**Kick-off: 10-inch FPV quadcopter**

Our customer sells flying gear online to pilots who film outdoors and sometimes lift a heavy camera or a parcel. They want a ready-built quadcopter with 10-inch propellers, flown by live analogue video, at 20,000 a year. Crashes are normal in this use, and so are rough couriers. A broken arm must not mean a returned aircraft: the owner changes it with hand tools and a soldering iron, leaving the electronics in place.

**Flight**
- Supply is a six-cell, 22.2 V, 8 Ah pack of 1.27 kg, up to 170 x 60 mm in plan, with an XT60 plug (60 A lasting, 180 A for 10 s). The pilot straps it on with 20 mm webbing.
- It carries 3 kg of payload besides the pack. With both aboard it hovers steadily and can climb at 2 g for up to 10 s.
- The motors stop when the radio link is lost.

**Size and mass**
- Under 1,250 g without pack and payload.
- Within 620 mm square with the blades turning, and 110 mm high without the pack.
- The body stands at least 25 mm clear of the ground.

**Camera and radio**
- The camera is the common 19 mm size with an M2 screw at each side. The pilot sets it anywhere from level to at least 30 degrees up.
- Video goes out on 5.8 GHz and control comes in on 2.4 GHz. The airframe must not stand close round any antenna.

**Standard fits, so that owners can buy spares anywhere**
- Motors on four M3 screws on a 19 mm circle; propellers on M5 shafts.
- Flight electronics on a 30.5 mm square with M3 screws.

**Environment**
- Dry weather, 0 to 40 °C, with dust, grass and hard landings.
- In its parcel it survives a 1 m drop.

## Design

**What the rotors must lift**

I allow 1.07 kg for the empty aircraft. With pack and payload that makes 5.34 kg, or 52 N, so each rotor lifts 13 N in a hover and 26 N in a 2 g climb. Pack and payload press on the top of the body with 42 N, and with 84 N in the climb. For the structure I take 40 N at each rotor, a little over full thrust.

**Where the pack goes sets the motor spacing**

Slung below, the pack would lengthen the legs by its own height and take the landings. I put it on top, where it lies in the plane of the blades, so the blades must miss its corners. With the motors 143 mm from both centre lines, the blades would touch a 170 x 60 mm pack. At 151 mm they clear it by 11 mm. The motors then stand 302 mm apart, with 48 mm between neighbouring tips, and the blades sweep 556 mm square.

**Four loose arms between two plates**

A one-piece cross would be stiff and simple, but one broken arm would scrap it. Tubes need a clamp at each end and a separate motor seat. I choose four flat arms of carbon-fibre epoxy laminate, 7 mm thick and 16.5 to 18 mm wide up to the motor pad. All four are one shape, turned over for alternate corners.

The weakest section is at the two arm bolts, 36.5 mm from the centre: 40 N x 177 mm / 95 mm³ = 75 MPa. At the holes' edges it is about 140 MPa, and the laminate bears about 600 MPa. The tip lifts about 2 mm. A 5 mm arm would still hold, but it would bend 2.7 times as far, and the gyro would feel that.

The main plate below and the clamp plate above are 3 mm each and work as skins 10 mm apart. Two arms at full thrust put 2 x 40 N x 151 mm / 10 mm = 1,210 N into each skin. That is 10 MPa in the main plate, 42 mm wide there, and 14 MPa in the clamp plate, where a window leaves 28 mm.

Each arm's root has an open slot round its stack screw. To change an arm, the owner unsolders three leads, draws two bolts, slackens the other bolts and the stack screws half a turn, and slides the arm out. On a front arm the antenna's lead is first unplugged at the transmitter. The solder pads lie outside the edges of the heat sink and the board above them.

**A body just tall enough for the electronics**

Speed controller, heat sink and flight controller share four M3 x 35 screws on the 30.5 mm square, with rubber grommets between them. The screws end 0.5 mm under the deck, which fixes the eight aluminium standoffs at 32 mm. The deck carries a separate battery plate with countersunk screws, so the pack lies on a flat face above the deck's other screw heads. Both plates have the same slots for 20 mm straps.

All plates and arms are routed from sheet. At this volume that needs no tooling, and inside corners only have to suit the cutter.

**Motor and propeller against the load**

I take a 3115-size outrunner wound for 900 rpm/V, good for 0.26 N m lasting and 0.62 N m at peak. With the diameter fixed, three blades give half as much area again as two. Two blades of the same chord would have to turn 1.22 times as fast for the same lift. In the climb that is about 14,600 rpm instead of 11,900, which leaves less of the motor's speed in hand.

I estimate 15 N at 0.23 N m. In proportion, a hover asks 0.20 N m and the climb 0.40 N m.

The wound stator, magnets and bearings are bought. Base and bell are turned and milled from aluminium, and a steel ring in the bell carries the magnets' flux. Thrust passes from the shaft's end screw and washer into the lower of two 5 x 11 x 5 mm bearings, and so into the base. A wave spring takes up the play. The motor screws are all M3 x 12 and end 1.3 mm below the windings.

Propellers are moulded in glass-filled nylon, in two hands. One locknut holds each, so they can travel beside the frame in the parcel.

**Current, heat and wires**

A motor draws 17 A from the pack at 15 N, and current rises with thrust to the power 1.5. The hover takes 4 x 17 x (13.1/15)^1.5 = 55 A, and the climb 157 A. All four motors at their 62 A peak would ask 248 A, so the firmware caps the total at 180 A.

The speed controller loses about 14 W at 25 A in every motor. A finned aluminium sink lies on twelve of its transistors through thermal pads. With about 45 cm² of surface and an assumed 60 W/m²K, it runs 14 / (0.0045 x 60) = 52 K above the air. The blades don't sweep over the body, so that assumption needs a test.

Three phase wires run along the top of each arm under a PVC channel. The battery leads are tied to the deck, so a tug on the plug doesn't reach the solder.

**Legs, camera and antennas out in the weather**

Legs under the motors would foul the motor screws and load the arm's full length. I clamp them 144 to 150 mm out. Each leg is two identical glass-filled nylon halves, held by two M2 screws and a cable tie, so one mould shape serves all eight.

The camera sits between the cheeks of a moulded mount that slides over the front standoffs. Ledges stop it level, and the back wall stops it at 35 degrees.

Carbon shadows radio. The two video antennas therefore stand 70 and 80 mm beyond the front motors, and the control antenna sits on a nylon boom, its middle 44.5 mm behind the plates. All three stay inside the 556 mm square in plan.

With the pack's half pushed on, a loose battery plug comes within about 10 mm of the control antenna's upper end. A hook-and-loop strap of 10 x 250 mm therefore stays wound round the plug, and in flight it ties the plug up to the pack's rear webbing. Held 35 degrees up, as it leaves the deck, the plug has its middle line 30.5 mm from the antenna's end. Half the plug and one turn of strap leave 30.5 - 4.1 - 1 = 25 mm. The pilot must press the strap's end down on itself, or it could reach the blades.

**Order of building**

Arms go between the plates first, then standoffs, motors, wires and legs. The electronics follow from the bottom up, then camera mount and tail boom, then deck and battery plate. Antennas are connected before any power. Propellers go on last, after the spin directions and the lost-link stop have been checked.

**Check against the brief**

- Payload of 3 kg, hover: not shown yet. The sum gives 55 A of the plug's 60 A at 22.2 V, but it rests on my estimate of 17 A at 15 N, and the payload holder will add to it. The current must be measured with the holder on, and propeller or motor changed if it passes 60 A. The margin is thin: current rises as the pack runs down, and below 55 x 22.2 / 60 = 20.4 V it passes 60 A. This payload is for a fresh pack and flights of less than 7 minutes. The firmware therefore calls the pilot down by a warning in his picture at 21.6 V, or 3.6 V a cell, where the hover takes 55 x 22.2 / 21.6 = 57 A. Whether that leaves him time to land before the hover reaches 60 A has to be tested before release, and the setting raised if it doesn't.
- Climb at 2 g for 10 s: open too, 157 A of 180 A at 22.2 V on the same estimate. The pack must hold 19.4 V under that load, to be tested, also in air at 0 °C.
- Payload secured in flight: not met, it is only strapped on over the pack.
- Empty mass under 1,250 g: 1,070 g estimated, to be weighed.
- 620 mm square: met, 556 mm.
- Height of 110 mm: met, 94.5 mm to the shaft ends.
- Body 25 mm clear: met, 32 mm under the arm bolts' heads. The antennas hang lower, the video pair to about 19 mm and the control antenna to 11 mm, and will brush grass. If the landing tests damage them, the legs must be longer.
- Camera tilt: met, 0 to 35 degrees.
- Pack size, straps, plug and standard fits: met, with 11 mm from blades to a centred pack, 23 mm slots for the 20 mm straps, an XT60, and 19 mm, M5 and 30.5 mm as asked.
- Antennas clear of the airframe: met by position for the video pair, and for the control antenna as long as the pilot straps the battery plug up, 25 mm away from it; range to be tested.
- Arm change with the electronics in place: met, though it needs soldering.
- Stop on a lost link: to be tested on every aircraft.
- Air at 40 °C: about 92 °C at the sink, to be tested.
- Dust, hard landings and the 1 m parcel drop: to be tested.

Three weak spots come from the layout. The payload has no mount of its own: it is strapped on over the pack and centred by the pilot, and nothing wider than the pack may sit lower than the shaft ends. Because it could slip into the blades or fall, it must get a holder before release, bolted to the frame but taken off with the pack, since it stands higher than 110 mm; each 100 g of that adds about 1.5 A to the hover. Where it bolts on, how it grips cameras and parcels above packs of different heights, and how it keeps clear of the blades have still to be worked out. The lens stands 16.5 mm ahead of its mount and takes the first knock on the nose, so before release the mount must get a bumper that reaches past it. The front blades also show in a wide picture, from about 27 degrees either side of straight ahead. The customer has still to say whether that will do; if not, the lens must be narrower. The model does not yet include the payload holder or the bumper.

design.py (build123d, millimetres) builds the pieces and their assembly, and ends with product, the parts list, where each made piece names the folder of its shop programs. Its other words: bodies: what moves as one, the first standing still; joins: how the copies of a body hold; joints: a tree, each at 0 in the pose drawn; holds_by: the pair that keeps a setting, or hand, or load; stops: copies that meet at the end of a range; cables: drawn only; order: each copy with the way it comes from, and how far; show: about six seconds of the product at work; in_place: wound, tied or threaded where it sits; carries: the load of its use; yearly: how many are made in a year; spec: the ratings, loads, sizes and flows of such a product; drives: what moves each axis; tools: tool points with their payload; balances: it walks, flies, swims or balances. Part 1 of 3:

FILE: design.py
"""10-inch FPV quadcopter: nose toward -x, left side toward -y, feet on z = 0."""
import functools
import math

from build123d import *


# ---- Frame. Along an arm, r runs out from the centre and v across it.
MOTOR_XY = 151                      # square layout, 427 mm diagonal
MOTOR_R = MOTOR_XY * math.sqrt(2)
PLATE_T, ARM_T = 3, 7
MAIN_Z = 35
ARM_Z = MAIN_Z + PLATE_T
ARM_TOP = ARM_Z + ARM_T
CLAMP_TOP = ARM_TOP + PLATE_T
STANDOFF_D, STANDOFF_L, STANDOFF_THREAD, STANDOFF_DRILL = 5.5, 32, 8, 10
DECK_Z = ARM_Z + STANDOFF_L
DECK_TOP = DECK_Z + PLATE_T
FRONT_X, MID_X, REAR_X, POST_Y = -93, 47, 107, 13
M3_HOLE, M2_HOLE, CLINCH_HOLE = 3.2, 2.2, 4.2
M3_SINK = 6.8
STACK = 30.5                        # standard flight-stack square
STACK_R = STACK / math.sqrt(2)
BOLT_R, BOLT_V = 36.5, 4.5
MOTOR_PCD, PAD_BORE = 19, 9         # standard 4 x M3 motor mount
# An arm slides out past its stack screw once its leads are unsoldered, its two bolts drawn, and the other bolts and the stack screws slackened half a turn
ROOT_SLOT_W, ROOT_LEAD_IN = 3.4, 0.8
ROOT_HALF, ARM_HALF, PAD_HALF = 9, 8.25, 13.5
ROOT_END, EAR_END, TAPER_START, TAPER_END, NECK_END, GUARD_TIP = 7, 43, 72, 120, 196, 240
BODY_HALF, BAY_HALF, WAIST_HALF = 17.5, 14.5, 21
NOSE_X, DECK_NOSE_X, TAIL_X = -104, -98, 112
SLOT_W, SLOT_Y = 3.4, 9.5
FRONT_SLOTS, REAR_SLOTS = (-83, -56), (57, 99)
STRAP_SLOT_W, STRAP_SLOT_Y, STRAP_SLOT_X = 5.5, 11.5, (19, 42)
LONG_SLOT_W, LONG_SLOT_Y, LONG_SLOT_L = 4.5, 9.5, 33
TRAY_L, TRAY_HALF, TRAY_WAIST, TRAY_WAIST_L = 103, 18.5, 15.5, 36     # the pack is 170 x 60 at most in plan, and then clears the blades by 11
TRAY_GROOVE_W, TRAY_GROOVE_DEPTH = 1.2, 0.5
TIE_HOLE_X, TIE_HOLE_Y = 104, 5.5
FLOOR_WINDOWS = (46, 66, 88)
FLOOR_WINDOW = 10
CLAMP_END_X, CLAMP_END_HALF, TONGUE_X = 45, 9.5, 60   # the tongue carries the capacitor

# ---- Motor, 3115 outrunner; z from the arm's top face
FOOT_D, FOOT_H, SCALLOP_D, SCALLOP_R = 27, 5, 13, 15
GLUE_GAP = 0.02
SHOULDER_D, SEAT_D, LAND_D = 15.6, 14, 9.6
STATOR_D, STATOR_Z, STATOR_H, SLOTS = 31, 8.5, 15, 12
STATOR_TOP = STATOR_Z + STATOR_H
YOKE_D, TOOTH_W, SHOE_T, COIL_W, COIL_OVER = 17.6, 2.2, 0.8, 4.6, 2.2
BEARING_D, BEARING_W, LOWER_BEARING_Z = 11, 5, 4    # 685 ZZ
BALL_D, BALL_PCD = 1.6, 8
BEARING_SEAT = 10.99                # light press fit, N7
UPPER_BEARING_Z = STATOR_TOP - BEARING_W
POLES, MAGNET_ID, MAGNET_ARC = 14, 31.5, 21
COMB_ID, COMB_W, COMB_H, COMB_CORNER = 32.2, 1.25, 1.2, 0.6     # the ring's teeth, which space the magnets
RING_ID, RING_OD, SKIRT_ID, LIP_ID = 33.9, 37.15, 37.2, 33.9    # 1.6 of iron behind magnets of 1.2
BELL_D, BELL_Z, RIM_Z, RIM_W = 38.6, 6, 28.5, 1.5
CROWN_Z, BOSS_D, BOSS_Z = 31.5, 14, 33.5
EAVE_Z, ROOF_Z, ROOF_D = 26.3, 28, 18
VENTS, VENT_IN, VENT_OUT, SPOKE_W, VENT_CORNER = 6, 8.5, 16.8, 2.4, 2.4
SERRATIONS, SERRATION_W, SERRATION_DEPTH = 6, 1.2, 0.3
SHAFT_D, SHAFT_TOP = 5, 49.5                        # M5 x 0.8 propeller shaft
COLLAR_D, THREAD_Z, SHAFT_TAP = 7.5, 40.2, 7.5
BELL_SEAT, BELL_BORE, BELL_LEAD_IN = 5.5, 5.47, 0.3     # a press fit, wider than the thread that goes through it first
BELL_SEAT_TOP = BOSS_Z - 0.3
JOURNAL_D = 4.99                                    # g6: it slides in the bearings, so that the wave spring preloads them
WAVE_D, WAVE_H = 6.8, 0.5                           # the wave spring as fitted
COLLAR_Z = STATOR_TOP + WAVE_H
NUT_FLANGE, NUT_AF, NUT_H = 10.5, 8, 6.5

# ---- Propeller, 10 inch, three blades, 5 to 6 inch pitch along the working span; z from the hub's underside
BLADES, HUB_D, HUB_H, HUB_BORE, HUB_PARTING = 3, 15.5, 8.5, 5.1, 4
HUB_CORES, HUB_CORE_D, HUB_CORE_PCD, HUB_CORE_DEPTH = 6, 2.4, 10.2, 6.3
BLADE_EDGE, BLADE_CAMBER = 0.4, 0.04        # the trailing edge's thickness; camber as a share of the chord
# radius, leading edge y, trailing edge y, leading edge z, trailing edge z, thickness
BLADE = [(4, 4.6, -4.6, 5.6, 1.8, 4.4), (10, 5.4, -5.6, 6.0, 1.5, 4.1), (18, 7.2, -8.0, 6.9, 0.9, 3.5), (29, 8.9, -9.9, 7.7, 0.5, 3.0),
         (43, 10.0, -10.0, 7.9, 0.5, 2.6), (60, 10.6, -8.8, 7.5, 0.8, 2.2), (80, 10.3, -6.8, 6.7, 1.5, 1.8), (99, 8.7, -4.9, 5.6, 2.3, 1.5),
         (113, 6.6, -3.8, 4.6, 2.6, 1.2), (122, 4.7, -3.2, 3.9, 2.7, 1.1), (127, 2.4, -2.4, 3.4, 2.8, 1.0)]
# arm direction, hand (1 turns anticlockwise seen from above), angle of the first blade
ROTORS = {"front left": (225, 1, 154), "front right": (135, -1, 160), "rear right": (45, 1, 100), "rear left": (315, -1, 182)}

# ---- Legs, wire guards and ties
LEG_R = (144, 144, 150, 150)
LEG_L, LEG_HALF, BOX_H, LEG_CORNER = 24, 13, 33, 2
SADDLE_L, SADDLE_HALF, LEG_H = 20.5, 10.6, 47.5
LEG_WALL, LEG_SLIT, DRAFT, SHUT_DRAFT = 1.8, 0.2, 1, 3.5
LEG_SCREW_X, LEG_SCREW_Z, LEG_HOLE, LEG_BOSS = 7.5, 29, 2.3, 6
HEAD_SINK_D, HEAD_SINK = 4.5, 1.6
NUT_POCKET_AF, NUT_POCKET = 4.1, 2.4
PANEL_W, PANEL_Z, PANEL_DEPTH, SOLE_H, SOLE_PROUD = 14, 26, 0.7, 2.5, 0.6
EAR_X, EAR_Z, EAR_T, EAR_H, EAR_HALF = 6, 34.5, 2, 5.5, 16
HEEL_X, HEEL_Z, HEEL_D, PEG_D, PEG_L = 5.5, 8, 4.4, 2, 2
STRAP_W, STRAP_Z, TIE_W, TIE_T = 4.8, 28.5, 3.6, 1
TIE_HEAD_L, TIE_HEAD_H, TIE_HEAD_WIDER = 3.4, 3.6, 1.2
GUARD_W, GUARD_H, GUARD_WALL, GUARD_R = 9.6, 3.8, 0.8, (74, 188)
GUARD_VENT_D, GUARD_VENTS = 2.5, (122, 129)
SPLICE_R, SPLICE_V, SPLICE_D, SPLICE_L, SPLICE_PITCH = 60, 2.4, 2, 7, 5.2
INNER_TIE_BACK, OUTER_TIE_R = 13.5, (185, 185, 173, 173)
PHASE_D, COAX_D = 2.5, 1.8

# ---- Antennas
STALK_D, STALK_TAIL, STALK_REACH, STALK_BEND, SLEEVE_D, SLEEVE_L = 3, 33, 45, 6, 4, 20     # RG405, 2.2 across, in a sleeve of 0.4
STALK_DROP = 2.7
STALK_Z = ARM_Z - STALK_DROP
LOBES, LOBE_WIRE, LOBE_R, LOBE_CORNER, LOBE_TILT, LOBE_ROOT, LOBE_FIRST = 4, 1.5, 16, 3, 45, 3.2, 70
# r of the stalk's bend, its roll in the clip
ANTENNAS = [(239, 70), (249, 70)]
CLIP_SCREW = (19, 8.5)              # from the motor's axis, in the arm's guard
CLIP_GRIP_END, CLIP_END, CLIP_W, CLIP_SLIT, CLIP_FORK = 15, 22.5, 11.5, 1, 6
MMCX_D, MMCX_L, MMCX_NOSE_D, MMCX_NOSE_L, MMCX_CUP, MMCX_CRIMP = 4, 7, 2.4, 2.7, 3, 2.6     # MMCX connectors
UFL_D, UFL_H, UFL_WELL = 2, 1.2, 4  # U.FL connector
DIPOLE_X, DIPOLE_Z, DIPOLE_L, DIPOLE_LEAN, DIPOLE_D, BALUN_D, BALUN_L = 156.5, 37.5, 56, 18, 0.7, 4, 9

# ---- Camera, 19 mm micro size with an M12 lens; x from its pivot
PIVOT_X, PIVOT_Z, TILT = -106.5, 54.5, 35
CAMERA_W, CAMERA_BACK, CAMERA_FRONT = 19, 5, -6.5
BEZEL_D, BEZEL_X, CONE_D, CONE_X, LENS_X, LENS_D, LENS_THREAD = 24, -9.5, 21, -15.5, -28.5, 14, 12
MOUNT_FRONT, MOUNT_TOP, MOUNT_HALF, CHEEK_T, CHIN_Z, CHIN_R, CHIN_T = -118.5, 68, 15, 2.5, 38.5, 8, 3
MOUNT_PARTING = CHIN_Z + CHIN_R
SLEEVE_BORE, SLEEVE_OD, SLEEVE_SHORT, COLUMN_X, COLUMN_Y, COLUMN_D, COLUMN_CORE = 5.7, 9, 0.3, -99.5, 14, 8, 4
BROW_R, PIVOT_BOSS, PIVOT_SINK_D, PIVOT_SINK = 6, 8.4, 5.4, 2.7
PIVOT_SPRING_H = 0.25               # the spring under each pivot screw, as fitted
FLOOR_HALF, BACK_GAP, BACK_T, WINDOW_HALF = 11.3, 0.3, 2.9, 7        # the back wall's slanted top meets the camera at full tilt
PAD_GRIP_Z = 48.5                   # where the drafted pads are as far apart as the camera is wide
STOP_H, LEDGE_Y, LEDGE_T = 6, 4, 2                  # two ledges stop the camera level
BOSS_CORE_L, BOSS_CORE_W, BOSS_CORE_Y, BOSS_CORE_TOP = 5, 2.2, 12, 50
CORE_DRAFT = 0.6

# ---- Tail boom: two struts, a neck, and a forked head in which two crossed ties lash the dipole
BOOM_H, STRUT_W, STRUT_TOP, STRUT_END_TOP, STRUT_END_Y = 10, 3.6, 47, 45, 1.5
NECK_X, NECK_REAR, NECK_D, NECK_Z, NECK_TIE_X, NECK_TIE_TURN = 132, 146, 9.4, 40.5, 136, 25
FORK_SIDE, FORK_HALF, FORK_CORNER, FORK_L, LASHING_X = 15, 4.7, 4, 15, 1.8
LEAD_SLOT_W, LEAD_SLOT_TOP = 3, 42      # open below, for the dipole's lead
LUG_X, LUG_Y, LUG_D, LUG_H, LUG_PILOT, LUG_HOLE = 100.5, 9, 5.6, 7.5, 1.8, 2.4      # for 2.2 mm tapping screws

# ---- Boards and modules
BOARD_T, BOARD_HOLE = 1.6, 4
GROMMET_D, GROMMET_LOW, GROMMET_HIGH, CLINCH_H = 6, 1.3, 2.2, 1.5
GROMMET_H = GROMMET_LOW + BOARD_T + GROMMET_HIGH
SINK_L, SINK_W, SINK_H, SINK_BASE, SINK_SLOT, SINK_NOTCH_X, SINK_NOTCH_W, SINK_NOTCH_R = 50, 38, 4, 1.2, 2, 18, 13, 1.8
FIN_PITCH = STACK / 10
STACK_Z = CLAMP_TOP + CLINCH_H
ESC_Z = STACK_Z + GROMMET_LOW
SINK_Z = STACK_Z + GROMMET_H
FC_Z = SINK_Z + SINK_H + GROMMET_HIGH
STACK_TOP = SINK_Z + SINK_H + GROMMET_H
ESC_HALF, ESC_END, ESC_TAB_X, ESC_TAB_HALF = 24.5, 25, 35, 13
BRIDGE_X, FET_Y, FET_H, THERMAL_PAD, PHASE_PAD_Y = (3, 9, 21.5), 16.5, 1, 5, 22
BATTERY_PAD_X, BATTERY_PAD_Y, BEC_PAD_X, BEC_PAD_Y = 30.8, 7.5, 26, (9.2, 11.5)
PHASE_HOLE, BATTERY_HOLE, BEC_HOLE = 2, 3.2, 0.9
FC_SIDE = 39
CAP_D, CAP_L, CAP_X, CAP_PITCH, CAP_PAD_X, CAP_TIE_X = 13, 25, 38, 5, 33, 53
CAP_LEAD, CAP_HOLE = 0.6, 0.9
SH_DEPTH, SH_H, SH_PLUG, SH_GRIP, SH_TIGHT = 4.3, 2.9, 1.8, 2.5, 0.04       # JST SH, 1 mm pitch
# poles, x, y, direction of the mouth
ESC_SOCKET = (8, -22.2, 0, 180)
FC_SOCKETS = {"esc": (8, -16.7, 0, 180), "camera": (3, -6.5, -16.7, 270), "receiver": (4, 3, -16.7, 270), "video": (5, -7, 16.7, 90), "buzzer": (2, 16.7, 6, 0)}
VTX_X, VTX_L, VTX_W, VTX_HOLES, VTX_POST, VTX_PORT_X = -71.5, 33, 27, 20, 2, 5.5
VTX_TOP = VTX_POST + BOARD_T
# What stands on the transmitter's board: x, y, length, width, height
VTX_COIL, VTX_SHIELD, VTX_LAMP = (-10, -7.5, 10, 10, 5), (4, -5.5, 15, 7.5, 2.6), (3.5, -0.3, 2, 1.6, 3.6)
VTX_CHIPS = [(-10, 6.5, 11, 11, 3), (4, 5.5, 7, 7, 1.2), (-1.5, 0.3, 3.2, 2.5, 4), (7.5, 0, 3.2, 2.5, 3), (-2.5, 5, 1.6, 3.2, 1.6), (-2.5, 10, 1.6, 3.2, 1.6)]
RX_X, RX_L, RX_W, RX_H = 78, 32, 18, 5.5
STRAP_ROOM = 3.5                    # kept free under the deck, across the strap slots
BEC_L, BEC_W, BEC_H, BEC_TIE_Z = 17, 6.6, 12, 63.5
BEC_Z = DECK_Z - STRAP_ROOM - BEC_H
BEC_FRONT, BEC_Y = MID_X - STANDOFF_D / 2 - BEC_L, -POST_Y
BUZZER_X, BUZZER_D, BUZZER_H = -38.5, 12, 9.5
XT60_AT, XT60_RISE, XT60_PITCH, XT60_W, XT60_T = (121, 4, 70.5), 35, 7.2, 15.6, 8.2    # XT60 plug
SHEATH_L, XT60_L, LEAD_D = 11, 15.5, 4.4
PLUG_STRAP_Z, PLUG_STRAP_W, PLUG_STRAP_T, PLUG_STRAP_PITCH, PLUG_STRAP_TURNS = 4, 10, 1, 1.2, 4     # 250 mm of strap, wound up
LEAD_TIE_X = 92                     # the battery leads' strain relief

UP = (Align.CENTER, Align.CENTER, Align.MIN)
DOWN = (Align.CENTER, Align.CENTER, Align.MAX)
POSTS = [(x, s * POST_Y) for x in (FRONT_X, REAR_X, -MID_X, MID_X) for s in (-1, 1)]
END_POSTS, MID_POSTS = POSTS[:4], POSTS[4:]


def on_arm(angle, r, v=0):
    """x, y of a place on the arm that points toward angle."""
    c, s = math.cos(math.radians(angle)), math.sin(math.radians(angle))
    return r * c - v * s, r * s + v * c


ARM_ANGLES = [angle for angle, _, _ in ROTORS.values()]
ARM_BOLTS = [on_arm(a, BOLT_R, s * BOLT_V) for a in ARM_ANGLES for s in (-1, 1)]
STACK_HOLES = [on_arm(a, STACK_R) for a in ARM_ANGLES]
MOTOR_HOLES = [on_arm(a, MOTOR_PCD / 2) for a in ARM_ANGLES]
BOOM_SCREWS = [(LUG_X, s * LUG_Y) for s in (-1, 1)]
MOUNT_SCREWS = [(COLUMN_X, s * COLUMN_Y) for s in (-1, 1)]
FETS = [(i * x, j * FET_Y) for x in BRIDGE_X for i in (-1, 1) for j in (-1, 1)]
SINK_SLOTS = [x for x in ((k + 0.5) * FIN_PITCH for k in range(-8, 8)) if abs(abs(x) - STACK / 2) > GROMMET_D / 2]
# Poles of a unit's socket, and the place of its mouth on the unit
UNIT_SOCKETS = {"camera": (3, Pos(CAMERA_BACK, 0, 3)),
                "video": (5, Pos(VTX_L / 2, 5, VTX_TOP + SH_H / 2)), "video supply": (2, Pos(VTX_L / 2, -6, VTX_TOP + SH_H / 2)),
                "receiver": (4, Pos(-RX_L / 2, -5, RX_H / 2) * Rot(0, 0, 180)), "regulator": (4, Pos(-BEC_L / 2, 0, 5.5) * Rot(0, 0, 180))}
VTX_PORTS = [Location(Plane((VTX_PORT_X, s * VTX_W / 2, VTX_POST + BOARD_T / 2), x_dir=(1, 0, 0), z_dir=(0, s, 0))) for s in (-1, 1)]
RX_PORT = Pos((RX_L - UFL_WELL) / 2, 0, RX_H - 2)
VTX_SCREWS = [(VTX_X + i * VTX_HOLES / 2, j * VTX_HOLES / 2) for i in (-1, 1) for j in (-1, 1)]


def outline(corners, plane=Plane.XY):
    """A sketch through corners (x, y) or (x, y, radius)."""
    with BuildSketch() as sketch:
        with BuildLine():
            Polyline(*[c[:2] for c in corners], close=True)
        make_face()
        for c in corners:
            if len(c) > 2 and c[2]:
                fillet(sketch.vertices().sort_by_distance((*c[:2], 0))[0], c[2])
    return plane * sketch.sketch


def both_sides(half):
    """Corners on the +y side, followed by their mirror images."""
    return half + [(x, -y, *radius) for x, y, *radius in reversed(half) if y]


def about_centre(half):
    """Corners (y, z) on the +y side, followed by their mirror images."""
    return half + [(-y, z, *radius) for y, z, *radius in reversed(half)]


def turned(corners):
    """The half section of a round piece, as (radius, z) corners."""
    return outline(corners, Plane.XZ)


def drafted(plan, low, parting, high, angle=DRAFT):
    """A moulded body: its plan lies in the parting, and its sides lean in from there, down to low and up to high."""
    with BuildPart() as body:
        for end in (low, high):
            if end != parting:
                extrude(Pos(0, 0, parting) * plan, end - parting, taper=angle)
    return body.part


def lean(height, angle=DRAFT):
    return height * math.tan(math.radians(angle))


def ears():
    """The plate edge on the +y side that covers the roots of both arms, from front to rear."""
    rear = [(*on_arm(45, (2 * WAIST_HALF) / math.sqrt(2) - ROOT_HALF, ROOT_HALF), 8), (*on_arm(45, EAR_END, ROOT_HALF), 4), (*on_arm(45, EAR_END, -ROOT_HALF), 4)]
    return [(-x, y, radius) for x, y, radius in reversed(rear)] + rear


def armpit(half):
    """x at which an arm's inner edge is half away from the centre line."""
    return half + ROOT_HALF * math.sqrt(2)


# ---------------------------------------------------------------- frame
def make_arm():
    side = [(ROOT_END, ROOT_END - 0.3, 1), (ROOT_HALF + 1, ROOT_HALF, 2), (TAPER_START, ROOT_HALF, 40), (TAPER_END, ARM_HALF, 40), (NECK_END, ARM_HALF, 10), (MOTOR_R - 9, PAD_HALF, 8)]
    guard = [(GUARD_TIP, PAD_HALF, 2), (GUARD_TIP - 3, 5, 3), (MOTOR_R + 15, -1, 8), (MOTOR_R + 6, -PAD_HALF, 8)]
    with BuildPart() as arm:
        extrude(outline(side + guard + [(r, -v, radius) for r, v, radius in reversed(side)]), ARM_T, dir=(0, 0, 1))
        with BuildSketch():
            SlotCenterToCenter(2 * STACK_R, ROOT_SLOT_W)
            with Locations((BOLT_R, BOLT_V), (BOLT_R, -BOLT_V)):
                Circle(M3_HOLE / 2)
            with Locations((MOTOR_R, 0)):
                Circle(PAD_BORE / 2)
                with Locations(*MOTOR_HOLES):
                    Circle(M3_HOLE / 2)
                with Locations(CLIP_SCREW):
                    Circle(M2_HOLE / 2)
        extrude(amount=ARM_T, mode=Mode.SUBTRACT)
        extrude(outline([(ROOT_END, ARM_T - ROOT_LEAD_IN), (ROOT_END + ROOT_LEAD_IN, ARM_T), (ROOT_END, ARM_T)], Plane.XZ), ROOT_HALF, both=True, mode=Mode.SUBTRACT)
    return arm.part


def make_main_plate():
    front = [(NOSE_X, BODY_HALF, 4), (FRONT_X + 6, BODY_HALF, 4), (FRONT_X + 11, BAY_HALF, 4), (-MID_X - 11, BAY_HALF, 4), (-MID_X - 6, BODY_HALF, 4), (-armpit(BODY_HALF), BODY_HALF, 1.8)]
    rear = [(armpit(BODY_HALF), BODY_HALF, 1.8), (MID_X + 6, BODY_HALF, 4), (MID_X + 11, BAY_HALF, 4), (REAR_X - 19, BAY_HALF, 4), (REAR_X - 14, BODY_HALF, 4), (TAIL_X, BODY_HALF, 3), (TAIL_X, 8.5, 2), (TAIL_X - 8, 5, 3)]
    with BuildPart() as plate:
        extrude(outline(both_sides(front + ears() + rear)), PLATE_T, dir=(0, 0, 1))
        with BuildSketch():
            with Locations(*POSTS, *ARM_BOLTS, *STACK_HOLES):
                Circle(M3_HOLE / 2)
            with Locations(*VTX_SCREWS):
                Circle(M2_HOLE / 2)
            with Locations(*BOOM_SCREWS, *MOUNT_SCREWS):
                Circle(LUG_HOLE / 2)
            with Locations(*[(x, 0) for x in (VTX_X, *FLOOR_WINDOWS)]):
                RectangleRounded(FLOOR_WINDOW, FLOOR_WINDOW, 2)
        extrude(amount=PLATE_T, mode=Mode.SUBTRACT)
    return plate.part


def make_clamp_plate():
    end = [(armpit(CLAMP_END_HALF + 4), CLAMP_END_HALF + 4, 2), (CLAMP_END_X, CLAMP_END_HALF + 1.5, 3)]
    tongue = [(CLAMP_END_X, CAP_D / 2, 1.3), (TONGUE_X, CAP_D / 2, 2)]
    with BuildPart() as plate:
        extrude(outline(both_sides([(-x, y, radius) for x, y, radius in reversed(end)] + ears() + end + tongue)), PLATE_T, dir=(0, 0, 1))
        with BuildSketch():
            with Locations(*ARM_BOLTS, *STACK_HOLES):
                Circle(CLINCH_HOLE / 2)
            RectangleRounded(FLOOR_WINDOW + 4, FLOOR_WINDOW + 4, 3)
        extrude(amount=PLATE_T, mode=Mode.SUBTRACT)
    return plate.part


def strap_slots():
    """The slots that deck and battery plate share, for 20 mm straps."""
    inner, outer = STRAP_SLOT_X
    with BuildSketch() as slots:
        with GridLocations(inner + outer, STRAP_SLOT_Y, 2, 3):
            RectangleRounded(outer - inner, STRAP_SLOT_W, 1.3)
        with GridLocations(0, 2 * LONG_SLOT_Y, 1, 2):
            RectangleRounded(LONG_SLOT_L, LONG_SLOT_W, 1.3)
    return slots.sketch


def make_deck():
    half = [(DECK_NOSE_X + 5, 5.5, 2), (DECK_NOSE_X, 9, 2), (DECK_NOSE_X, BODY_HALF, 4), (TAIL_X, BODY_HALF, 4), (TAIL_X, 9, 2), (TAIL_X - 3, 6, 2)]
    with BuildPart() as deck:
        extrude(outline(both_sides(half)), PLATE_T, dir=(0, 0, 1))
        with BuildSketch():
            with Locations(*POSTS, (TIE_HOLE_X, TIE_HOLE_Y), (TIE_HOLE_X, -TIE_HOLE_Y)):
                Circle(M3_HOLE / 2)
            for start, end in (FRONT_SLOTS, REAR_SLOTS):
                with Locations(((start + end) / 2, 0)), GridLocations(0, SLOT_Y, 1, 3):
                    SlotOverall(end - start, SLOT_W)
        extrude(amount=PLATE_T, mode=Mode.SUBTRACT)
        extrude(strap_slots(), PLATE_T, mode=Mode.SUBTRACT)
    return deck.part


def make_battery_plate():
    rear = [(TRAY_WAIST_L / 2 - 2, TRAY_WAIST, 1.5), (TRAY_WAIST_L / 2, TRAY_HALF, 1.5), (TRAY_L / 2, TRAY_HALF, 4), (TRAY_L / 2, 8.5, 2), (TRAY_L / 2 - 3, 6, 2)]
    with BuildPart() as plate:
        extrude(outline(both_sides([(-x, y, radius) for x, y, radius in reversed(rear)] + rear)), PLATE_T, dir=(0, 0, 1))
        extrude(strap_slots(), PLATE_T, mode=Mode.SUBTRACT)
        with BuildSketch(Plane.XY.offset(PLATE_T)):
            SlotCenterToCenter(LONG_SLOT_L, TRAY_GROOVE_W)
        extrude(amount=-TRAY_GROOVE_DEPTH, mode=Mode.SUBTRACT)
        with Locations(*[(x, y, PLATE_T) for x, y in MID_POSTS]):
            CounterSinkHole(M3_HOLE / 2, M3_SINK / 2, counter_sink_angle=90)
    return plate.part


def make_standoff():
    point = 1.25 / math.tan(math.radians(59))
    hole = [(1.5, 0), (1.5, STANDOFF_THREAD), (1.25, STANDOFF_THREAD), (1.25, STANDOFF_DRILL), (0, STANDOFF_DRILL + point)]
    end = [(STANDOFF_D / 2, 0.3), (STANDOFF_D / 2 - 0.3, 0)] + hole
    with BuildPart() as standoff:
        revolve(turned(end + [(r, STANDOFF_L - z) for r, z in reversed(end)]), Axis.Z)
    return standoff.part


# ---------------------------------------------------------------- motor
def make_motor_base():
    section = [(BEARING_SEAT / 2 + 0.3, 0), (FOOT_D / 2 - 0.3, 0), (FOOT_D / 2, 0.3), (FOOT_D / 2, FOOT_H - 1.5), (FOOT_D / 2 - 1.5, FOOT_H), (SHOULDER_D / 2, FOOT_H),
               (SHOULDER_D / 2, STATOR_Z), (SEAT_D / 2 - GLUE_GAP, STATOR_Z), (SEAT_D / 2 - GLUE_GAP, STATOR_TOP - 0.3), (SEAT_D / 2 - GLUE_GAP - 0.3, STATOR_TOP), (BEARING_SEAT / 2 + 0.3, STATOR_TOP),
               (BEARING_SEAT / 2, STATOR_TOP - 0.3), (BEARING_SEAT / 2, UPPER_BEARING_Z), (LAND_D / 2, UPPER_BEARING_Z), (LAND_D / 2, LOWER_BEARING_Z + BEARING_W),
               (BEARING_SEAT / 2, LOWER_BEARING_Z + BEARING_W), (BEARING_SEAT / 2, 0.3)]
    with BuildPart() as base:
        revolve(turned(section), Axis.Z)
        with BuildSketch():
            with PolarLocations(SCALLOP_R, 4):
                Circle(SCALLOP_D / 2)
        extrude(amount=FOOT_H, mode=Mode.SUBTRACT)
        with Locations(*MOTOR_HOLES):
            Cylinder(1.5, FOOT_H, align=UP, mode=Mode.SUBTRACT)
    return base.part


def make_stator_core():
    with BuildPart() as core:
        with BuildSketch(Plane.XY.offset(STATOR_Z)):
            Circle(STATOR_D / 2)
            Circle(STATOR_D / 2 - SHOE_T, mode=Mode.SUBTRACT)
            with PolarLocations(STATOR_D / 2, SLOTS, 180 / SLOTS):
                Rectangle(4, 1.6, mode=Mode.SUBTRACT)
            with PolarLocations((STATOR_D - SHOE_T) / 4, SLOTS):
                Rectangle((STATOR_D - SHOE_T) / 2, TOOTH_W)
            Circle(YOKE_D / 2)
            Circle(SEAT_D / 2, mode=Mode.SUBTRACT)
        extrude(amount=STATOR_H)
    return core.part


def make_winding():
    """Twelve coils and the crossovers that link them."""
    inner, outer = YOKE_D / 2 + 0.2, STATOR_D / 2 - SHOE_T - 0.3
    with BuildPart() as coil:
        with BuildSketch(Plane.YZ.offset(inner)):
            with Locations((0, STATOR_Z + STATOR_H / 2)):
                SlotOverall(STATOR_H + 2 * COIL_OVER, COIL_W, rotation=90)
                Rectangle(TOOTH_W, STATOR_H, mode=Mode.SUBTRACT)
        extrude(amount=outer - inner)
    with BuildPart() as winding:
        with PolarLocations(0, SLOTS):
            add(coil.part)
        with BuildSketch(Plane.XY.offset(STATOR_Z - 1.6)):
            Circle(inner + 1.4)
            Circle(inner - 0.4, mode=Mode.SUBTRACT)
        extrude(amount=1)
    return winding.part


def make_magnet():
    section = turned([(MAGNET_ID / 2, STATOR_Z), (RING_ID / 2 - GLUE_GAP, STATOR_Z), (RING_ID / 2 - GLUE_GAP, STATOR_TOP), (MAGNET_ID / 2, STATOR_TOP)])
    with BuildPart() as magnet:
        revolve(Rot(0, 0, -MAGNET_ARC / 2) * section, Axis.Z, MAGNET_ARC)
        chamfer(magnet.edges().filter_by(Axis.Z).sort_by(Axis.X)[-2:], COMB_CORNER / 2)
    return magnet.part


def magnet_seats():
    """The room inside the ring's teeth."""
    with BuildSketch() as seats:
        Circle(RING_ID / 2)
        with PolarLocations(RING_ID / 2, POLES, 180 / POLES):
            Rectangle(RING_ID - COMB_ID, COMB_W, mode=Mode.SUBTRACT)
        fillet([corner for corner in seats.vertices() if math.hypot(corner.X, corner.Y) > (RING_ID + COMB_ID) / 4 and abs(corner.Y) > COMB_W], COMB_CORNER)
    return seats.sketch


def make_flux_ring():
    """The bare band under the magnets takes the balancing putty."""
    comb_z = STATOR_TOP - COMB_H
    section = [(RING_ID / 2, BELL_Z), (RING_OD / 2, BELL_Z), (RING_OD / 2, STATOR_TOP - 0.4), (RING_OD / 2 - 0.4, STATOR_TOP), (COMB_ID / 2, STATOR_TOP), (COMB_ID / 2, comb_z), (RING_ID / 2, comb_z)]
    with BuildPart() as ring:
        revolve(turned(section), Axis.Z)
        extrude(magnet_seats(), STATOR_TOP, mode=Mode.SUBTRACT)
    return ring.part


def vents():
    """The windows between the bell's spokes."""
    with BuildSketch() as windows:
        Circle(VENT_OUT)
        Circle(VENT_IN, mode=Mode.SUBTRACT)
        with PolarLocations(VENT_OUT / 2, VENTS):
            Rectangle(VENT_OUT + 1, SPOKE_W, mode=Mode.SUBTRACT)
        fillet(windows.vertices(), VENT_CORNER)
    return windows.sketch


def make_bell():
    r, bore = BELL_D / 2, BELL_BORE / 2
    section = [(SKIRT_ID / 2, BELL_Z), (r - 0.3, BELL_Z), (r, BELL_Z + 0.3), (r, RIM_Z - 0.6), (r - 0.6, RIM_Z), (r - RIM_W, RIM_Z), (BOSS_D / 2, CROWN_Z), (BOSS_D / 2, BOSS_Z),
               (bore, BOSS_Z), (bore, ROOF_Z + BELL_LEAD_IN), (bore + BELL_LEAD_IN, ROOF_Z), (ROOF_D / 2, ROOF_Z), (LIP_ID / 2, EAVE_Z), (LIP_ID / 2, STATOR_TOP), (SKIRT_ID / 2, STATOR_TOP)]
    with BuildPart() as bell:
        revolve(turned(section), Axis.Z)
        extrude(vents(), BOSS_Z, mode=Mode.SUBTRACT)
        with BuildSketch(Plane.XY.offset(BOSS_Z)):      # serrations bite into the propeller's hub
            with PolarLocations(BOSS_D / 2, SERRATIONS):
                SlotCenterToCenter(BOSS_D / 2 - 2, SERRATION_W)
        extrude(amount=-SERRATION_DEPTH, mode=Mode.SUBTRACT)
    return bell.part


def make_shaft():
    r, journal, low = SHAFT_D / 2, JOURNAL_D / 2, LOWER_BEARING_Z
    section = [(1.5, low), (journal - 0.3, low), (journal, low + 0.3), (journal, COLLAR_Z), (COLLAR_D / 2, COLLAR_Z), (COLLAR_D / 2, ROOF_Z),
               (BELL_SEAT / 2, ROOF_Z), (BELL_SEAT / 2, BELL_SEAT_TOP - 0.5), (r, BELL_SEAT_TOP), (r, SHAFT_TOP - 0.5), (r - 0.5, SHAFT_TOP),
               (1, SHAFT_TOP), (0, SHAFT_TOP - 1), (0, low + SHAFT_TAP + 2.75), (1.25, low + SHAFT_TAP + 2), (1.25, low + SHAFT_TAP), (1.5, low + SHAFT_TAP)]
    with BuildPart() as shaft:
        revolve(turned(section), Axis.Z)
    return shaft.part


def make_ring(bore, outside, width):
    with BuildPart() as ring:
        Cylinder(outside / 2, width, align=UP)
        Cylinder(bore / 2, width, align=UP, mode=Mode.SUBTRACT)
    return ring.part


def make_bearing_outer():
    with BuildPart() as ring:
        r, w = BEARING_D / 2, BEARING_W
        revolve(turned([(4.55, 0), (r, 0), (r, w), (4.55, w), (4.55, w - 0.3), (3.5, w - 0.3), (3.5, 0.3), (4.55, 0.3)]), Axis.Z)
        with Locations((0, 0, w / 2)):
            Torus(BALL_PCD / 2, BALL_D / 2)
    return ring.part


def make_bearing_inner():
    with BuildPart() as ring:
        add(make_ring(SHAFT_D, 6.9, BEARING_W))
        with Locations((0, 0, BEARING_W / 2)):
            Torus(BALL_PCD / 2, BALL_D / 2 + 0.03, mode=Mode.SUBTRACT)
    return ring.part


# ---------------------------------------------------------------- propeller
def blade_point(row, way, sides=1):
    """A point of a blade section; way runs from -1 at the trailing edge, along the face, round the nose at 0 and along the back to 1. With sides 0 it lies on the mean line."""
    r, lead, trail, z_lead, z_trail, thick = row
    share = way ** 2
    arch = 4 * BLADE_CAMBER * (lead - trail) * share * (1 - share)
    half = way * (1.3 * (thick - BLADE_EDGE / 2) * (1 - share) + BLADE_EDGE / 2)
    return Vector(r, lead + (trail - lead) * share, z_lead + (z_trail - z_lead) * share + arch + sides * half)


def blade_section(row):
    ways = [k / 6 for k in range(-6, 7)]
    skin = Edge.make_spline([blade_point(row, way) for way in ways], parameters=ways)
    return Face(Wire([skin, Edge.make_line(skin @ 1, skin @ 0)]))


@functools.cache
def blade_body():
    with BuildPart() as blade:
        loft([blade_section(row) for row in BLADE])
    return blade.part


@functools.cache
def make_propeller_ccw():
    with BuildPart() as propeller:
        revolve(turned([(0, 0), (HUB_D / 2 - lean(HUB_PARTING), 0), (HUB_D / 2, HUB_PARTING), (HUB_D / 2 - lean(HUB_H - HUB_PARTING), HUB_H, 0.5), (0, HUB_H)]), Axis.Z)
        with PolarLocations(0, BLADES):
            add(blade_body())
        Cylinder(HUB_BORE / 2, HUB_H, align=UP, mode=Mode.SUBTRACT)
        with PolarLocations(HUB_CORE_PCD / 2, HUB_CORES, 180 / HUB_CORES):
            Cone(HUB_CORE_D / 2, HUB_CORE_D / 2 - lean(HUB_CORE_DEPTH), HUB_CORE_DEPTH, align=UP, mode=Mode.SUBTRACT)
    return propeller.part


def make_propeller_cw():
    return mirror(make_propeller_ccw(), Plane.XZ)


def make_propeller_nut():
    with BuildPart() as nut:
        with BuildSketch():
            RegularPolygon(NUT_AF / 2, 6, major_radius=False)
        extrude(amount=NUT_H - 2)
        revolve(turned([(0, 0), (NUT_FLANGE / 2, 0), (NUT_FLANGE / 2, 0.7), (3.8, 1.6), (3.8, NUT_H, 1), (0, NUT_H)]), Axis.Z)
        Cylinder(SHAFT_D / 2, NUT_H, align=UP, mode=Mode.SUBTRACT)
    return nut.part


# ---------------------------------------------------------------- legs and what lies on the arms
SADDLE_FOOT = BOX_H - 8


def leg_skin():
    """The outside of a leg half: a box with a sunk panel and a sole, and on it a narrower saddle with two ears. It lies on its seam: x along the arm, y up the leg, z across the arm."""
    seam, bottom = Plane.XY.offset(LEG_SLIT), (Align.CENTER, Align.MIN)
    with BuildPart() as skin:
        with BuildSketch(seam):
            RectangleRounded(LEG_L, BOX_H, LEG_CORNER, align=bottom)
        extrude(amount=LEG_HALF + SOLE_PROUD - LEG_SLIT, taper=DRAFT)
        with BuildSketch(Plane.XY.offset(LEG_HALF)):
            with Locations((0, SOLE_H)):
                Rectangle(2 * LEG_L, BOX_H, align=bottom)
        extrude(amount=2 * SOLE_PROUD, mode=Mode.SUBTRACT)
        with BuildSketch(Plane.XY.offset(LEG_HALF)):
            with Locations((0, SOLE_H)):
                Rectangle(PANEL_W, PANEL_Z - SOLE_H, align=bottom)
        extrude(amount=-PANEL_DEPTH, mode=Mode.SUBTRACT)
        with BuildSketch(seam):
            with Locations((0, SADDLE_FOOT)):
                RectangleRounded(SADDLE_L, LEG_H - SADDLE_FOOT, LEG_CORNER, align=bottom)
        extrude(amount=SADDLE_HALF - LEG_SLIT, taper=SHUT_DRAFT)
        fillet(skin.edges().filter_by_position(Axis.Z, SADDLE_HALF - 0.01, SADDLE_HALF + 0.01).filter_by_position(Axis.Y, BOX_H + 2, LEG_H), 1)
        with BuildSketch(Plane.XY.offset(SADDLE_HALF - 1)):     # the ears keep the strap in its place
            with Locations((EAR_X, EAR_Z), (-EAR_X, EAR_Z)):
                RectangleRounded(EAR_T, EAR_H, 0.7)
        extrude(amount=EAR_HALF - SADDLE_HALF + 1, taper=DRAFT)
    return skin.part


def leg_pockets():
    """Each half sinks the head of one screw, and keeps the locknut of the other from turning."""
    with BuildPart() as pockets:
        with BuildSketch(Plane.XY.offset(LEG_HALF - NUT_POCKET)):
            with Locations((-LEG_SCREW_X, LEG_SCREW_Z)):
                RegularPolygon(NUT_POCKET_AF / 2, 6, major_radius=False)
        extrude(amount=NUT_POCKET + 1, taper=-DRAFT)
        with Locations((LEG_SCREW_X, LEG_SCREW_Z, LEG_HALF - HEAD_SINK)):
            Cone(HEAD_SINK_D / 2, HEAD_SINK_D / 2 + lean(HEAD_SINK + 1), HEAD_SINK + 1, align=UP)
    return pockets.part


def leg_room():
    """The hollow of box and saddle, with the corners left standing for the screws."""
    floor, seam, bottom = LEG_HALF - LEG_WALL - PANEL_DEPTH, Plane.XY.offset(LEG_SLIT), (Align.CENTER, Align.MIN)
    boss_z, throat = LEG_SCREW_Z - LEG_BOSS / 2, 2 * LEG_SCREW_X - LEG_BOSS
    with BuildPart() as box:
        with BuildSketch(seam):
            with Locations((0, LEG_WALL)):
                RectangleRounded(LEG_L - 2 * LEG_WALL, boss_z - LEG_WALL, 1.2, align=bottom)
        extrude(amount=floor - LEG_SLIT, taper=DRAFT)
        fillet(box.edges().group_by(Axis.Z)[-1], 0.8)
    with BuildPart() as room:
        with BuildSketch(seam):
            with Locations((0, LEG_SCREW_Z + LEG_BOSS / 2)):
                RectangleRounded(SADDLE_L - 2 * LEG_WALL, LEG_H - LEG_WALL - LEG_SCREW_Z - LEG_BOSS / 2, 1.8, align=bottom)
        extrude(amount=SADDLE_HALF - LEG_WALL - LEG_SLIT, taper=SHUT_DRAFT)
        fillet(room.edges().group_by(Axis.Z)[-1], 0.8)
        with BuildSketch(seam):
            with Locations((0, boss_z - LEG_WALL)):
                Rectangle(throat, BOX_H - boss_z, align=bottom)
        extrude(amount=floor - LEG_SLIT, taper=DRAFT)
        with BuildSketch(seam):
            with Locations((0, BOX_H - LEG_WALL)):
                Rectangle(throat - 1, LEG_BOSS)
        extrude(amount=SADDLE_HALF - LEG_WALL - LEG_SLIT, taper=DRAFT)
        add(box.part)
    return room.part


def make_leg_half():
    floor = LEG_HALF - LEG_WALL - PANEL_DEPTH
    with BuildPart() as half:
        add(leg_skin())
        add(leg_room(), mode=Mode.SUBTRACT)
        add(leg_pockets(), mode=Mode.SUBTRACT)
        with BuildSketch():                             # heels, on which the two halves bear
            with Locations((HEEL_X, HEEL_Z), (-HEEL_X, HEEL_Z)):
                Circle(HEEL_D / 2 - 0.2)
        extrude(amount=floor + 0.2, taper=-DRAFT)
        with Locations((HEEL_X, HEEL_Z)):
            Cone(PEG_D / 2 - 0.2, PEG_D / 2, PEG_L, align=DOWN)
        with Locations((-HEEL_X, HEEL_Z)):
            Cone(PEG_D / 2 + 0.1, PEG_D / 2, 3 * PEG_L, align=UP, mode=Mode.SUBTRACT)
        with BuildSketch():                             # jaw for the arm
            with Locations((0, ARM_Z + ARM_T / 2)):
                Rectangle(LEG_L + 2, ARM_T + 0.16)
        extrude(amount=ARM_HALF, taper=DRAFT / 2, mode=Mode.SUBTRACT)
        with BuildSketch():                             # way for the wire guard
            with Locations((0, LEG_H)):
                Rectangle(LEG_L + 2, 2 * (LEG_H - ARM_TOP) + 2)
        extrude(amount=GUARD_W / 2 + 0.2, taper=DRAFT, mode=Mode.SUBTRACT)
        with BuildSketch():                             # way for the antenna lead
            with Locations((0, ARM_Z)):
                Rectangle(LEG_L + 2, 2 * COAX_D + 1)
        extrude(amount=COAX_D, mode=Mode.SUBTRACT)
        with Locations((LEG_SCREW_X, LEG_SCREW_Z), (-LEG_SCREW_X, LEG_SCREW_Z)):
            Cone(LEG_HOLE / 2 + 0.12, LEG_HOLE / 2, LEG_HALF, align=UP, mode=Mode.SUBTRACT)
        with Locations((0, STRAP_Z - TIE_T / 2 - 0.25, floor - 0.5)):
            Box(STRAP_W + 0.6, TIE_T + 0.5, 4, align=UP, mode=Mode.SUBTRACT)
    return half.part


GUARD_SECTION = [(-GUARD_W / 2, 0), (-GUARD_W / 2, GUARD_H - 0.5), (0.5 - GUARD_W / 2, GUARD_H), (GUARD_W / 2 - 0.5, GUARD_H), (GUARD_W / 2, GUARD_H - 0.5), (GUARD_W / 2, 0),
                 (GUARD_W / 2 - GUARD_WALL, 0), (GUARD_W / 2 - GUARD_WALL, GUARD_H - GUARD_WALL), (GUARD_WALL - GUARD_W / 2, GUARD_H - GUARD_WALL), (GUARD_WALL - GUARD_W / 2, 0)]


def make_wire_guard():
    with BuildPart() as guard:
        extrude(outline(GUARD_SECTION, Plane.YZ), GUARD_R[1] - GUARD_R[0], dir=(1, 0, 0))
        with Locations(*[(r - GUARD_R[0], 0, GUARD_H) for r in GUARD_VENTS]):
            Hole(GUARD_VENT_D / 2)
    return guard.part


def make_tie(around, head, width=TIE_W, tail=0.1, turn=0, hook=0, wider=0):
    """A cable tie about x, drawn tight round the corners (y, z). Its head stands at head (y, z), turned by turn from upright; the tail runs out of it, and its last length, hook, is bent over."""
    at, end = Pos(*head) * Rot(0, 0, turn), TIE_HEAD_H + tail
    with BuildPart() as tie:
        with BuildSketch(Plane.YZ):
            add(outline(around))
            offset(amount=TIE_T)
            with Locations(at):
                Rectangle(TIE_T, end, align=(Align.CENTER, Align.MIN))
            if hook:
                add(at * outline([(TIE_T / 2, end), (TIE_T / 2, end + 2 * TIE_T, 1.8), (-hook, end + 2 * TIE_T), (-hook, end + TIE_T), (-TIE_T / 2, end + TIE_T, 0.8), (-TIE_T / 2, end)]))
        extrude(amount=width / 2, both=True)
        with BuildSketch(Plane.YZ):
            with Locations(at):
                RectangleRounded(TIE_HEAD_L, TIE_HEAD_H, 0.7, align=(Align.CENTER, Align.MIN))
        extrude(amount=(width + wider) / 2, both=True)
        extrude(outline(around, Plane.YZ), width, both=True, mode=Mode.SUBTRACT)
    return tie.part


def make_arm_tie(coax):
    under = [(COAX_D / 2, ARM_Z - COAX_D - 0.1)] * coax
    return make_tie(about_centre([(GUARD_W / 2, ARM_TOP + GUARD_H), (ARM_HALF, ARM_TOP), (ARM_HALF, ARM_Z)] + under), (ARM_HALF - 1, ARM_TOP + 0.5), wider=TIE_HEAD_WIDER)


def make_leg_tie():
    around = about_centre([(GUARD_W / 2, ARM_TOP + GUARD_H), (SADDLE_HALF - 1, LEG_H - 0.5), (SADDLE_HALF, LEG_H - 1.5), (SADDLE_HALF, BOX_H + 3), (LEG_HALF, BOX_H), (LEG_HALF, STRAP_Z)])
    return make_tie(around, (SADDLE_HALF - 1.5, LEG_H - 0.3), STRAP_W)


def make_phase_splice():
    """A crimped butt splice along x, in its thin clear sleeve."""
    r, end = SPLICE_D / 2, [(SPLICE_L / 2, 0), (SPLICE_L / 2, SPLICE_D / 2, 0.3)]
    with BuildPart() as splice:
        revolve(outline(end + [(0.5, r), (0, r - 0.15), (-0.5, r)] + [(-x, *rest) for x, *rest in reversed(end)]), Axis.X)
    return splice.part


# ---------------------------------------------------------------- antennas
HEAD = Rot(0, STALK_BEND, 0) * Pos(0, 0, STALK_REACH)


def make_stalk():
    """Semi-rigid coaxial stalk along z, bent at the origin; at its head the shield's collar, and above that the core's cap."""
    r, cap = SLEEVE_D / 2, LOBE_ROOT * math.sin(math.radians(LOBE_TILT))
    head = [(0, -SLEEVE_L - 1), (STALK_D / 2 - 0.3, -SLEEVE_L - 1), (r, 0.8 - SLEEVE_L), (r, -1.2), (LOBE_ROOT, -1), (LOBE_ROOT, 0.8), (1.4, 0.8), (1.4, 1.3),
            (2 * cap - 1.6, 1.3), (2 * cap - 1.6, 1.6), (1, 2 * cap - 1), (0, 2 * cap - 1)]
    feed = HEAD * Solid.revolve(turned(head).face(), 360, Axis.Z)
    with BuildPart() as stalk:
        with BuildLine() as path:
            FilletPolyline((0, 0, -STALK_TAIL), (0, 0, 0), (HEAD * Pos(0, 0, 2 - SLEEVE_L)).position, radius=30)
        with BuildSketch(Plane.XY.offset(-STALK_TAIL)):
            Circle(STALK_D / 2)
        sweep(path=path.line)
        add(feed)
    return stalk.part


LOBE_CORNER_AT = math.sqrt((LOBE_R - LOBE_CORNER) ** 2 - LOBE_CORNER ** 2)


def make_lobe():
    """One wavelength of wire: a leg along x, a quarter arc, a leg along y."""
    with BuildPart() as lobe:
        with BuildLine() as path:
            a, c = LOBE_CORNER_AT, LOBE_CORNER
            touch = Vector(a, c).normalized() * LOBE_R
            first = Line((LOBE_ROOT, 0), (a, 0))
            RadiusArc((a, 0), touch, -c)
            RadiusArc(touch, (touch.Y, touch.X), -LOBE_R)
            RadiusArc((touch.Y, touch.X), (0, a), -c)
            Line((0, a), (0, LOBE_ROOT))
        with BuildSketch(Plane(first @ 0, z_dir=first % 0)):
            Circle(LOBE_WIRE / 2)
        sweep(path=path.line)
    return lobe.part


CLIP_START = on_arm(45, MOTOR_PCD / 2)[0]


def clip_slit(reach):
    """The slit's section, from the stalk's axis outward."""
    return outline(both_sides([(0, CLIP_SLIT / 2), (reach, CLIP_SLIT / 2 + lean(reach, CORE_DRAFT))]), Plane.YZ)

def make_antenna_clip():
    """A slit clamp about x under a front arm's guard, x = 0 on the motor's axis. Its fork straddles a motor screw's head; turned over, it fits the other arm."""
    plan = [(CLIP_START, -2 * STALK_DROP), (CLIP_GRIP_END, -2 * STALK_DROP), (CLIP_GRIP_END, STALK_DROP - 1), (CLIP_END, CLIP_SCREW[1] - 2, 2), (CLIP_END, CLIP_W, 2), (CLIP_START, CLIP_W)]
    with BuildPart() as clip:
        with BuildSketch(Plane.YZ):
            Circle(STALK_DROP)
            Rectangle(CLIP_W + 1, 2 * STALK_DROP, align=(Align.MIN, Align.CENTER))
            Circle(STALK_D / 2, mode=Mode.SUBTRACT)
        extrude(amount=CLIP_END + 1)
        add(drafted(outline(plan), -STALK_DROP - 1, 0, STALK_DROP + 1), mode=Mode.INTERSECT)
        extrude(clip_slit(CLIP_W + 1), CLIP_END + 1, both=True, mode=Mode.SUBTRACT)
        with BuildSketch():
            with Locations((CLIP_START, CLIP_START)):
                Circle(CLIP_FORK / 2)
            with Locations(CLIP_SCREW):
                Circle(LUG_HOLE / 2)
        extrude(amount=STALK_DROP, both=True, mode=Mode.SUBTRACT)
    return clip.part


def make_antenna_plug():
    """Straight MMCX plug along z: its nose below z = 0, the cup for the stalk above."""
    with BuildPart() as plug:
        Cylinder(MMCX_D / 2, MMCX_L, align=UP)
        Cylinder(MMCX_NOSE_D / 2, MMCX_NOSE_L, align=DOWN)
        with Locations((0, 0, MMCX_L)):
            Hole(STALK_D / 2 + GLUE_GAP, MMCX_CUP)
    return plug.part


def make_antenna_jack():
    """MMCX jack on the lead's end, its mouth at z = 0."""
    with BuildPart() as jack:
        Cylinder(MMCX_CRIMP / 2, MMCX_L + 2, align=DOWN)
        Cylinder(MMCX_D / 2, MMCX_L - 2, align=DOWN)
        Hole(MMCX_NOSE_D / 2, MMCX_NOSE_L)
    return jack.part


def make_transmitter_plug():
    """Right-angle MMCX plug: its nose below z = 0, the lead along x."""
    with BuildPart() as plug:
        Box(MMCX_D, MMCX_D, MMCX_D, align=UP)
        Cylinder(MMCX_NOSE_D / 2, MMCX_NOSE_L, align=DOWN)
        with BuildSketch(Plane.YZ):
            with Locations((0, MMCX_D / 2)):
                Circle(MMCX_CRIMP / 2)
        extrude(amount=MMCX_L)
    return plug.part


def make_dipole_plug():
    """U.FL plug, the lead along x."""
    with BuildPart() as plug:
        with BuildSketch():
            Circle(UFL_D / 2 + 0.4)
            Rectangle(UFL_WELL - 1, UFL_D - 0.2, align=(Align.MIN, Align.CENTER))
        extrude(amount=UFL_H + 0.6)
        Cylinder(UFL_D / 2, UFL_H, align=UP, mode=Mode.SUBTRACT)
    return plug.part


def make_dipole():
    with BuildPart() as dipole:
        Cylinder(BALUN_D / 2, BALUN_L)
        Cylinder(DIPOLE_D / 2, DIPOLE_L)
    return dipole.part


DIPOLE_PLACE = Pos(DIPOLE_X, 0, DIPOLE_Z) * Rot(0, DIPOLE_LEAN, 0)


def dipole_x(z):
    return DIPOLE_X + (z - DIPOLE_Z) * math.tan(math.radians(DIPOLE_LEAN))


FORK = Pos(DIPOLE_X, 0, DIPOLE_Z)
REAR_POSTS, FRONT_POSTS = ([(x, s * POST_Y) for s in (-1, 1)] for x in (REAR_X, FRONT_X))


def sleeve_bores(posts, top):
    """They widen downward, the way that their core pins leave."""
    with BuildPart() as bores:
        with Locations(*[(x, y, top) for x, y in posts]):
            Cone(SLEEVE_BORE / 2 + lean(top - ARM_Z, CORE_DRAFT), SLEEVE_BORE / 2, top - ARM_Z, align=DOWN)
    return bores.part


def boom_skin():
    """The boom without its holes, channel and slot."""
    r, corner = NECK_D / 2, FORK_SIDE / math.sqrt(2)
    with BuildPart() as fork:
        with BuildSketch(Plane.XZ):
            RectangleRounded(FORK_SIDE, FORK_SIDE, FORK_CORNER, rotation=45)
        extrude(amount=FORK_HALF, both=True)
        add(drafted(Sketch([Face.make_rect(FORK_L, 2 * FORK_HALF)]), -corner, NECK_Z - DIPOLE_Z, corner), mode=Mode.INTERSECT)
    with BuildPart() as skin:
        for post in REAR_POSTS:
            end = (NECK_X, math.copysign(STRUT_END_Y, post[1]))
            with BuildSketch(Plane.XY.offset(NECK_Z)):
                SlotCenterPoint((Vector(post) + Vector(end)) / 2, end, STRUT_W)
            extrude(amount=STRUT_TOP - NECK_Z, taper=DRAFT)
        extrude(outline([(TAIL_X, STRUT_TOP), (NECK_X + STRUT_W, STRUT_END_TOP - 1.5), (NECK_X + STRUT_W, STRUT_TOP)], Plane.XZ), BODY_HALF, both=True, mode=Mode.SUBTRACT)
        for post, screw in zip(REAR_POSTS, BOOM_SCREWS):
            add(drafted(Pos(*post) * Face(Wire.make_circle(SLEEVE_OD / 2)), ARM_Z, NECK_Z, ARM_Z + BOOM_H))
            with BuildSketch(mode=Mode.PRIVATE) as lug:
                SlotCenterPoint((Vector(post) + Vector(screw)) / 2, screw, LUG_D)
            add(drafted(lug.sketch, ARM_Z, NECK_Z, ARM_Z + LUG_H))
        neck = [(NECK_X - r, 0), (NECK_X - r, r, r - 1), (NECK_REAR, r), (NECK_REAR + 5, r - 2.5), (NECK_REAR + 5, 0)]
        revolve(outline(neck, Plane.XY.offset(NECK_Z)), Axis((0, 0, NECK_Z), (1, 0, 0)))
        with Locations(FORK):
            add(fork.part)
    return skin.part


def make_tail_boom():
    low = NECK_Z - FORK_SIDE
    with BuildPart() as boom:
        add(boom_skin())
        with BuildSketch(Plane(DIPOLE_PLACE).offset(-FORK_SIDE)):       # the dipole goes into the fork from behind
            with Locations((FORK_SIDE / 2, 0)):
                SlotCenterToCenter(FORK_SIDE, BALUN_D + 2 * lean(FORK_SIDE + BALUN_L / 2, CORE_DRAFT) + 2 * GLUE_GAP)
        extrude(amount=2 * FORK_SIDE, taper=CORE_DRAFT, mode=Mode.SUBTRACT)
        with BuildSketch(Plane.XY.offset(low)):                         # and its lead into a channel under the neck
            with Locations(((NECK_X - NECK_D + DIPOLE_X) / 2, 0)):
                Rectangle(DIPOLE_X - NECK_X + NECK_D, LEAD_SLOT_W + 2 * lean(LEAD_SLOT_TOP - low))
        extrude(amount=LEAD_SLOT_TOP - low, taper=DRAFT, mode=Mode.SUBTRACT)
        add(sleeve_bores(REAR_POSTS, ARM_Z + BOOM_H), mode=Mode.SUBTRACT)
        with Locations(*[(x, y, ARM_Z) for x, y in BOOM_SCREWS]):
            Cylinder(LUG_PILOT / 2, LUG_H, align=UP, mode=Mode.SUBTRACT)
    return boom.part


def make_fork_tie(half, head, **tail):
    """It goes round two opposite faces of the fork."""
    return make_tie(about_centre([(half, FORK_SIDE / 2, 0.1), (half, -FORK_SIDE / 2, 0.1)]), head, wider=TIE_HEAD_WIDER, **tail)


def make_neck_tie():
    r = NECK_D / 2
    return make_tie(about_centre([(r, r, r - 0.1), (r, -r, r - 0.1)]), on_arm(90 - NECK_TIE_TURN, r), turn=-NECK_TIE_TURN, wider=TIE_HEAD_WIDER)


# ---------------------------------------------------------------- camera
MOUNT_BACK = PIVOT_X + CAMERA_BACK + BACK_GAP


def mount_room():
    """The room for the camera, open to the front and above."""
    floor, top, front, half = CHIN_Z + CHIN_T, MOUNT_TOP + 1, MOUNT_FRONT - 3, MOUNT_HALF - CHEEK_T
    levels = [(floor, 0, FLOOR_HALF), (MOUNT_PARTING, 1, half), (top, 1, half + lean(top - MOUNT_PARTING))]
    with BuildPart() as room:
        loft([outline(both_sides([(front - out, y), (MOUNT_BACK + lean(z - floor), y)]), Plane.XY.offset(z)) for z, out, y in levels], ruled=True)
    return room.part


def mount_cores():
    """What is cored from below: the sleeves' bores, the pilots of the two screws that hold it on the main plate, and the pivot bosses."""
    with BuildPart() as cores:
        add(sleeve_bores(FRONT_POSTS, DECK_Z - SLEEVE_SHORT))
        with Locations(*[(x, y, ARM_Z) for x, y in MOUNT_SCREWS]):
            Cylinder(LUG_PILOT / 2, LUG_H, align=UP)
        with BuildSketch(Plane.XY.offset(CHIN_Z)):
            with Locations((PIVOT_X, BOSS_CORE_Y), (PIVOT_X, -BOSS_CORE_Y)):
                RectangleRounded(BOSS_CORE_L, BOSS_CORE_W, 0.8)
        extrude(amount=BOSS_CORE_TOP - CHIN_Z, taper=DRAFT)
    return cores.part


def pivot_pin(side, out):
    """A pivot's hole and counterbore, and their way on out of the cheek."""
    with BuildPart() as pin:
        with Locations(Plane((PIVOT_X, side * (MOUNT_HALF - PIVOT_SINK), PIVOT_Z), z_dir=(0, side, 0))):
            Cylinder(M2_HOLE / 2 + 0.05, MOUNT_HALF - PIVOT_SINK - CAMERA_W / 2, align=DOWN)
            Cylinder(PIVOT_SINK_D / 2, PIVOT_SINK + out, align=UP)
    return pin.part
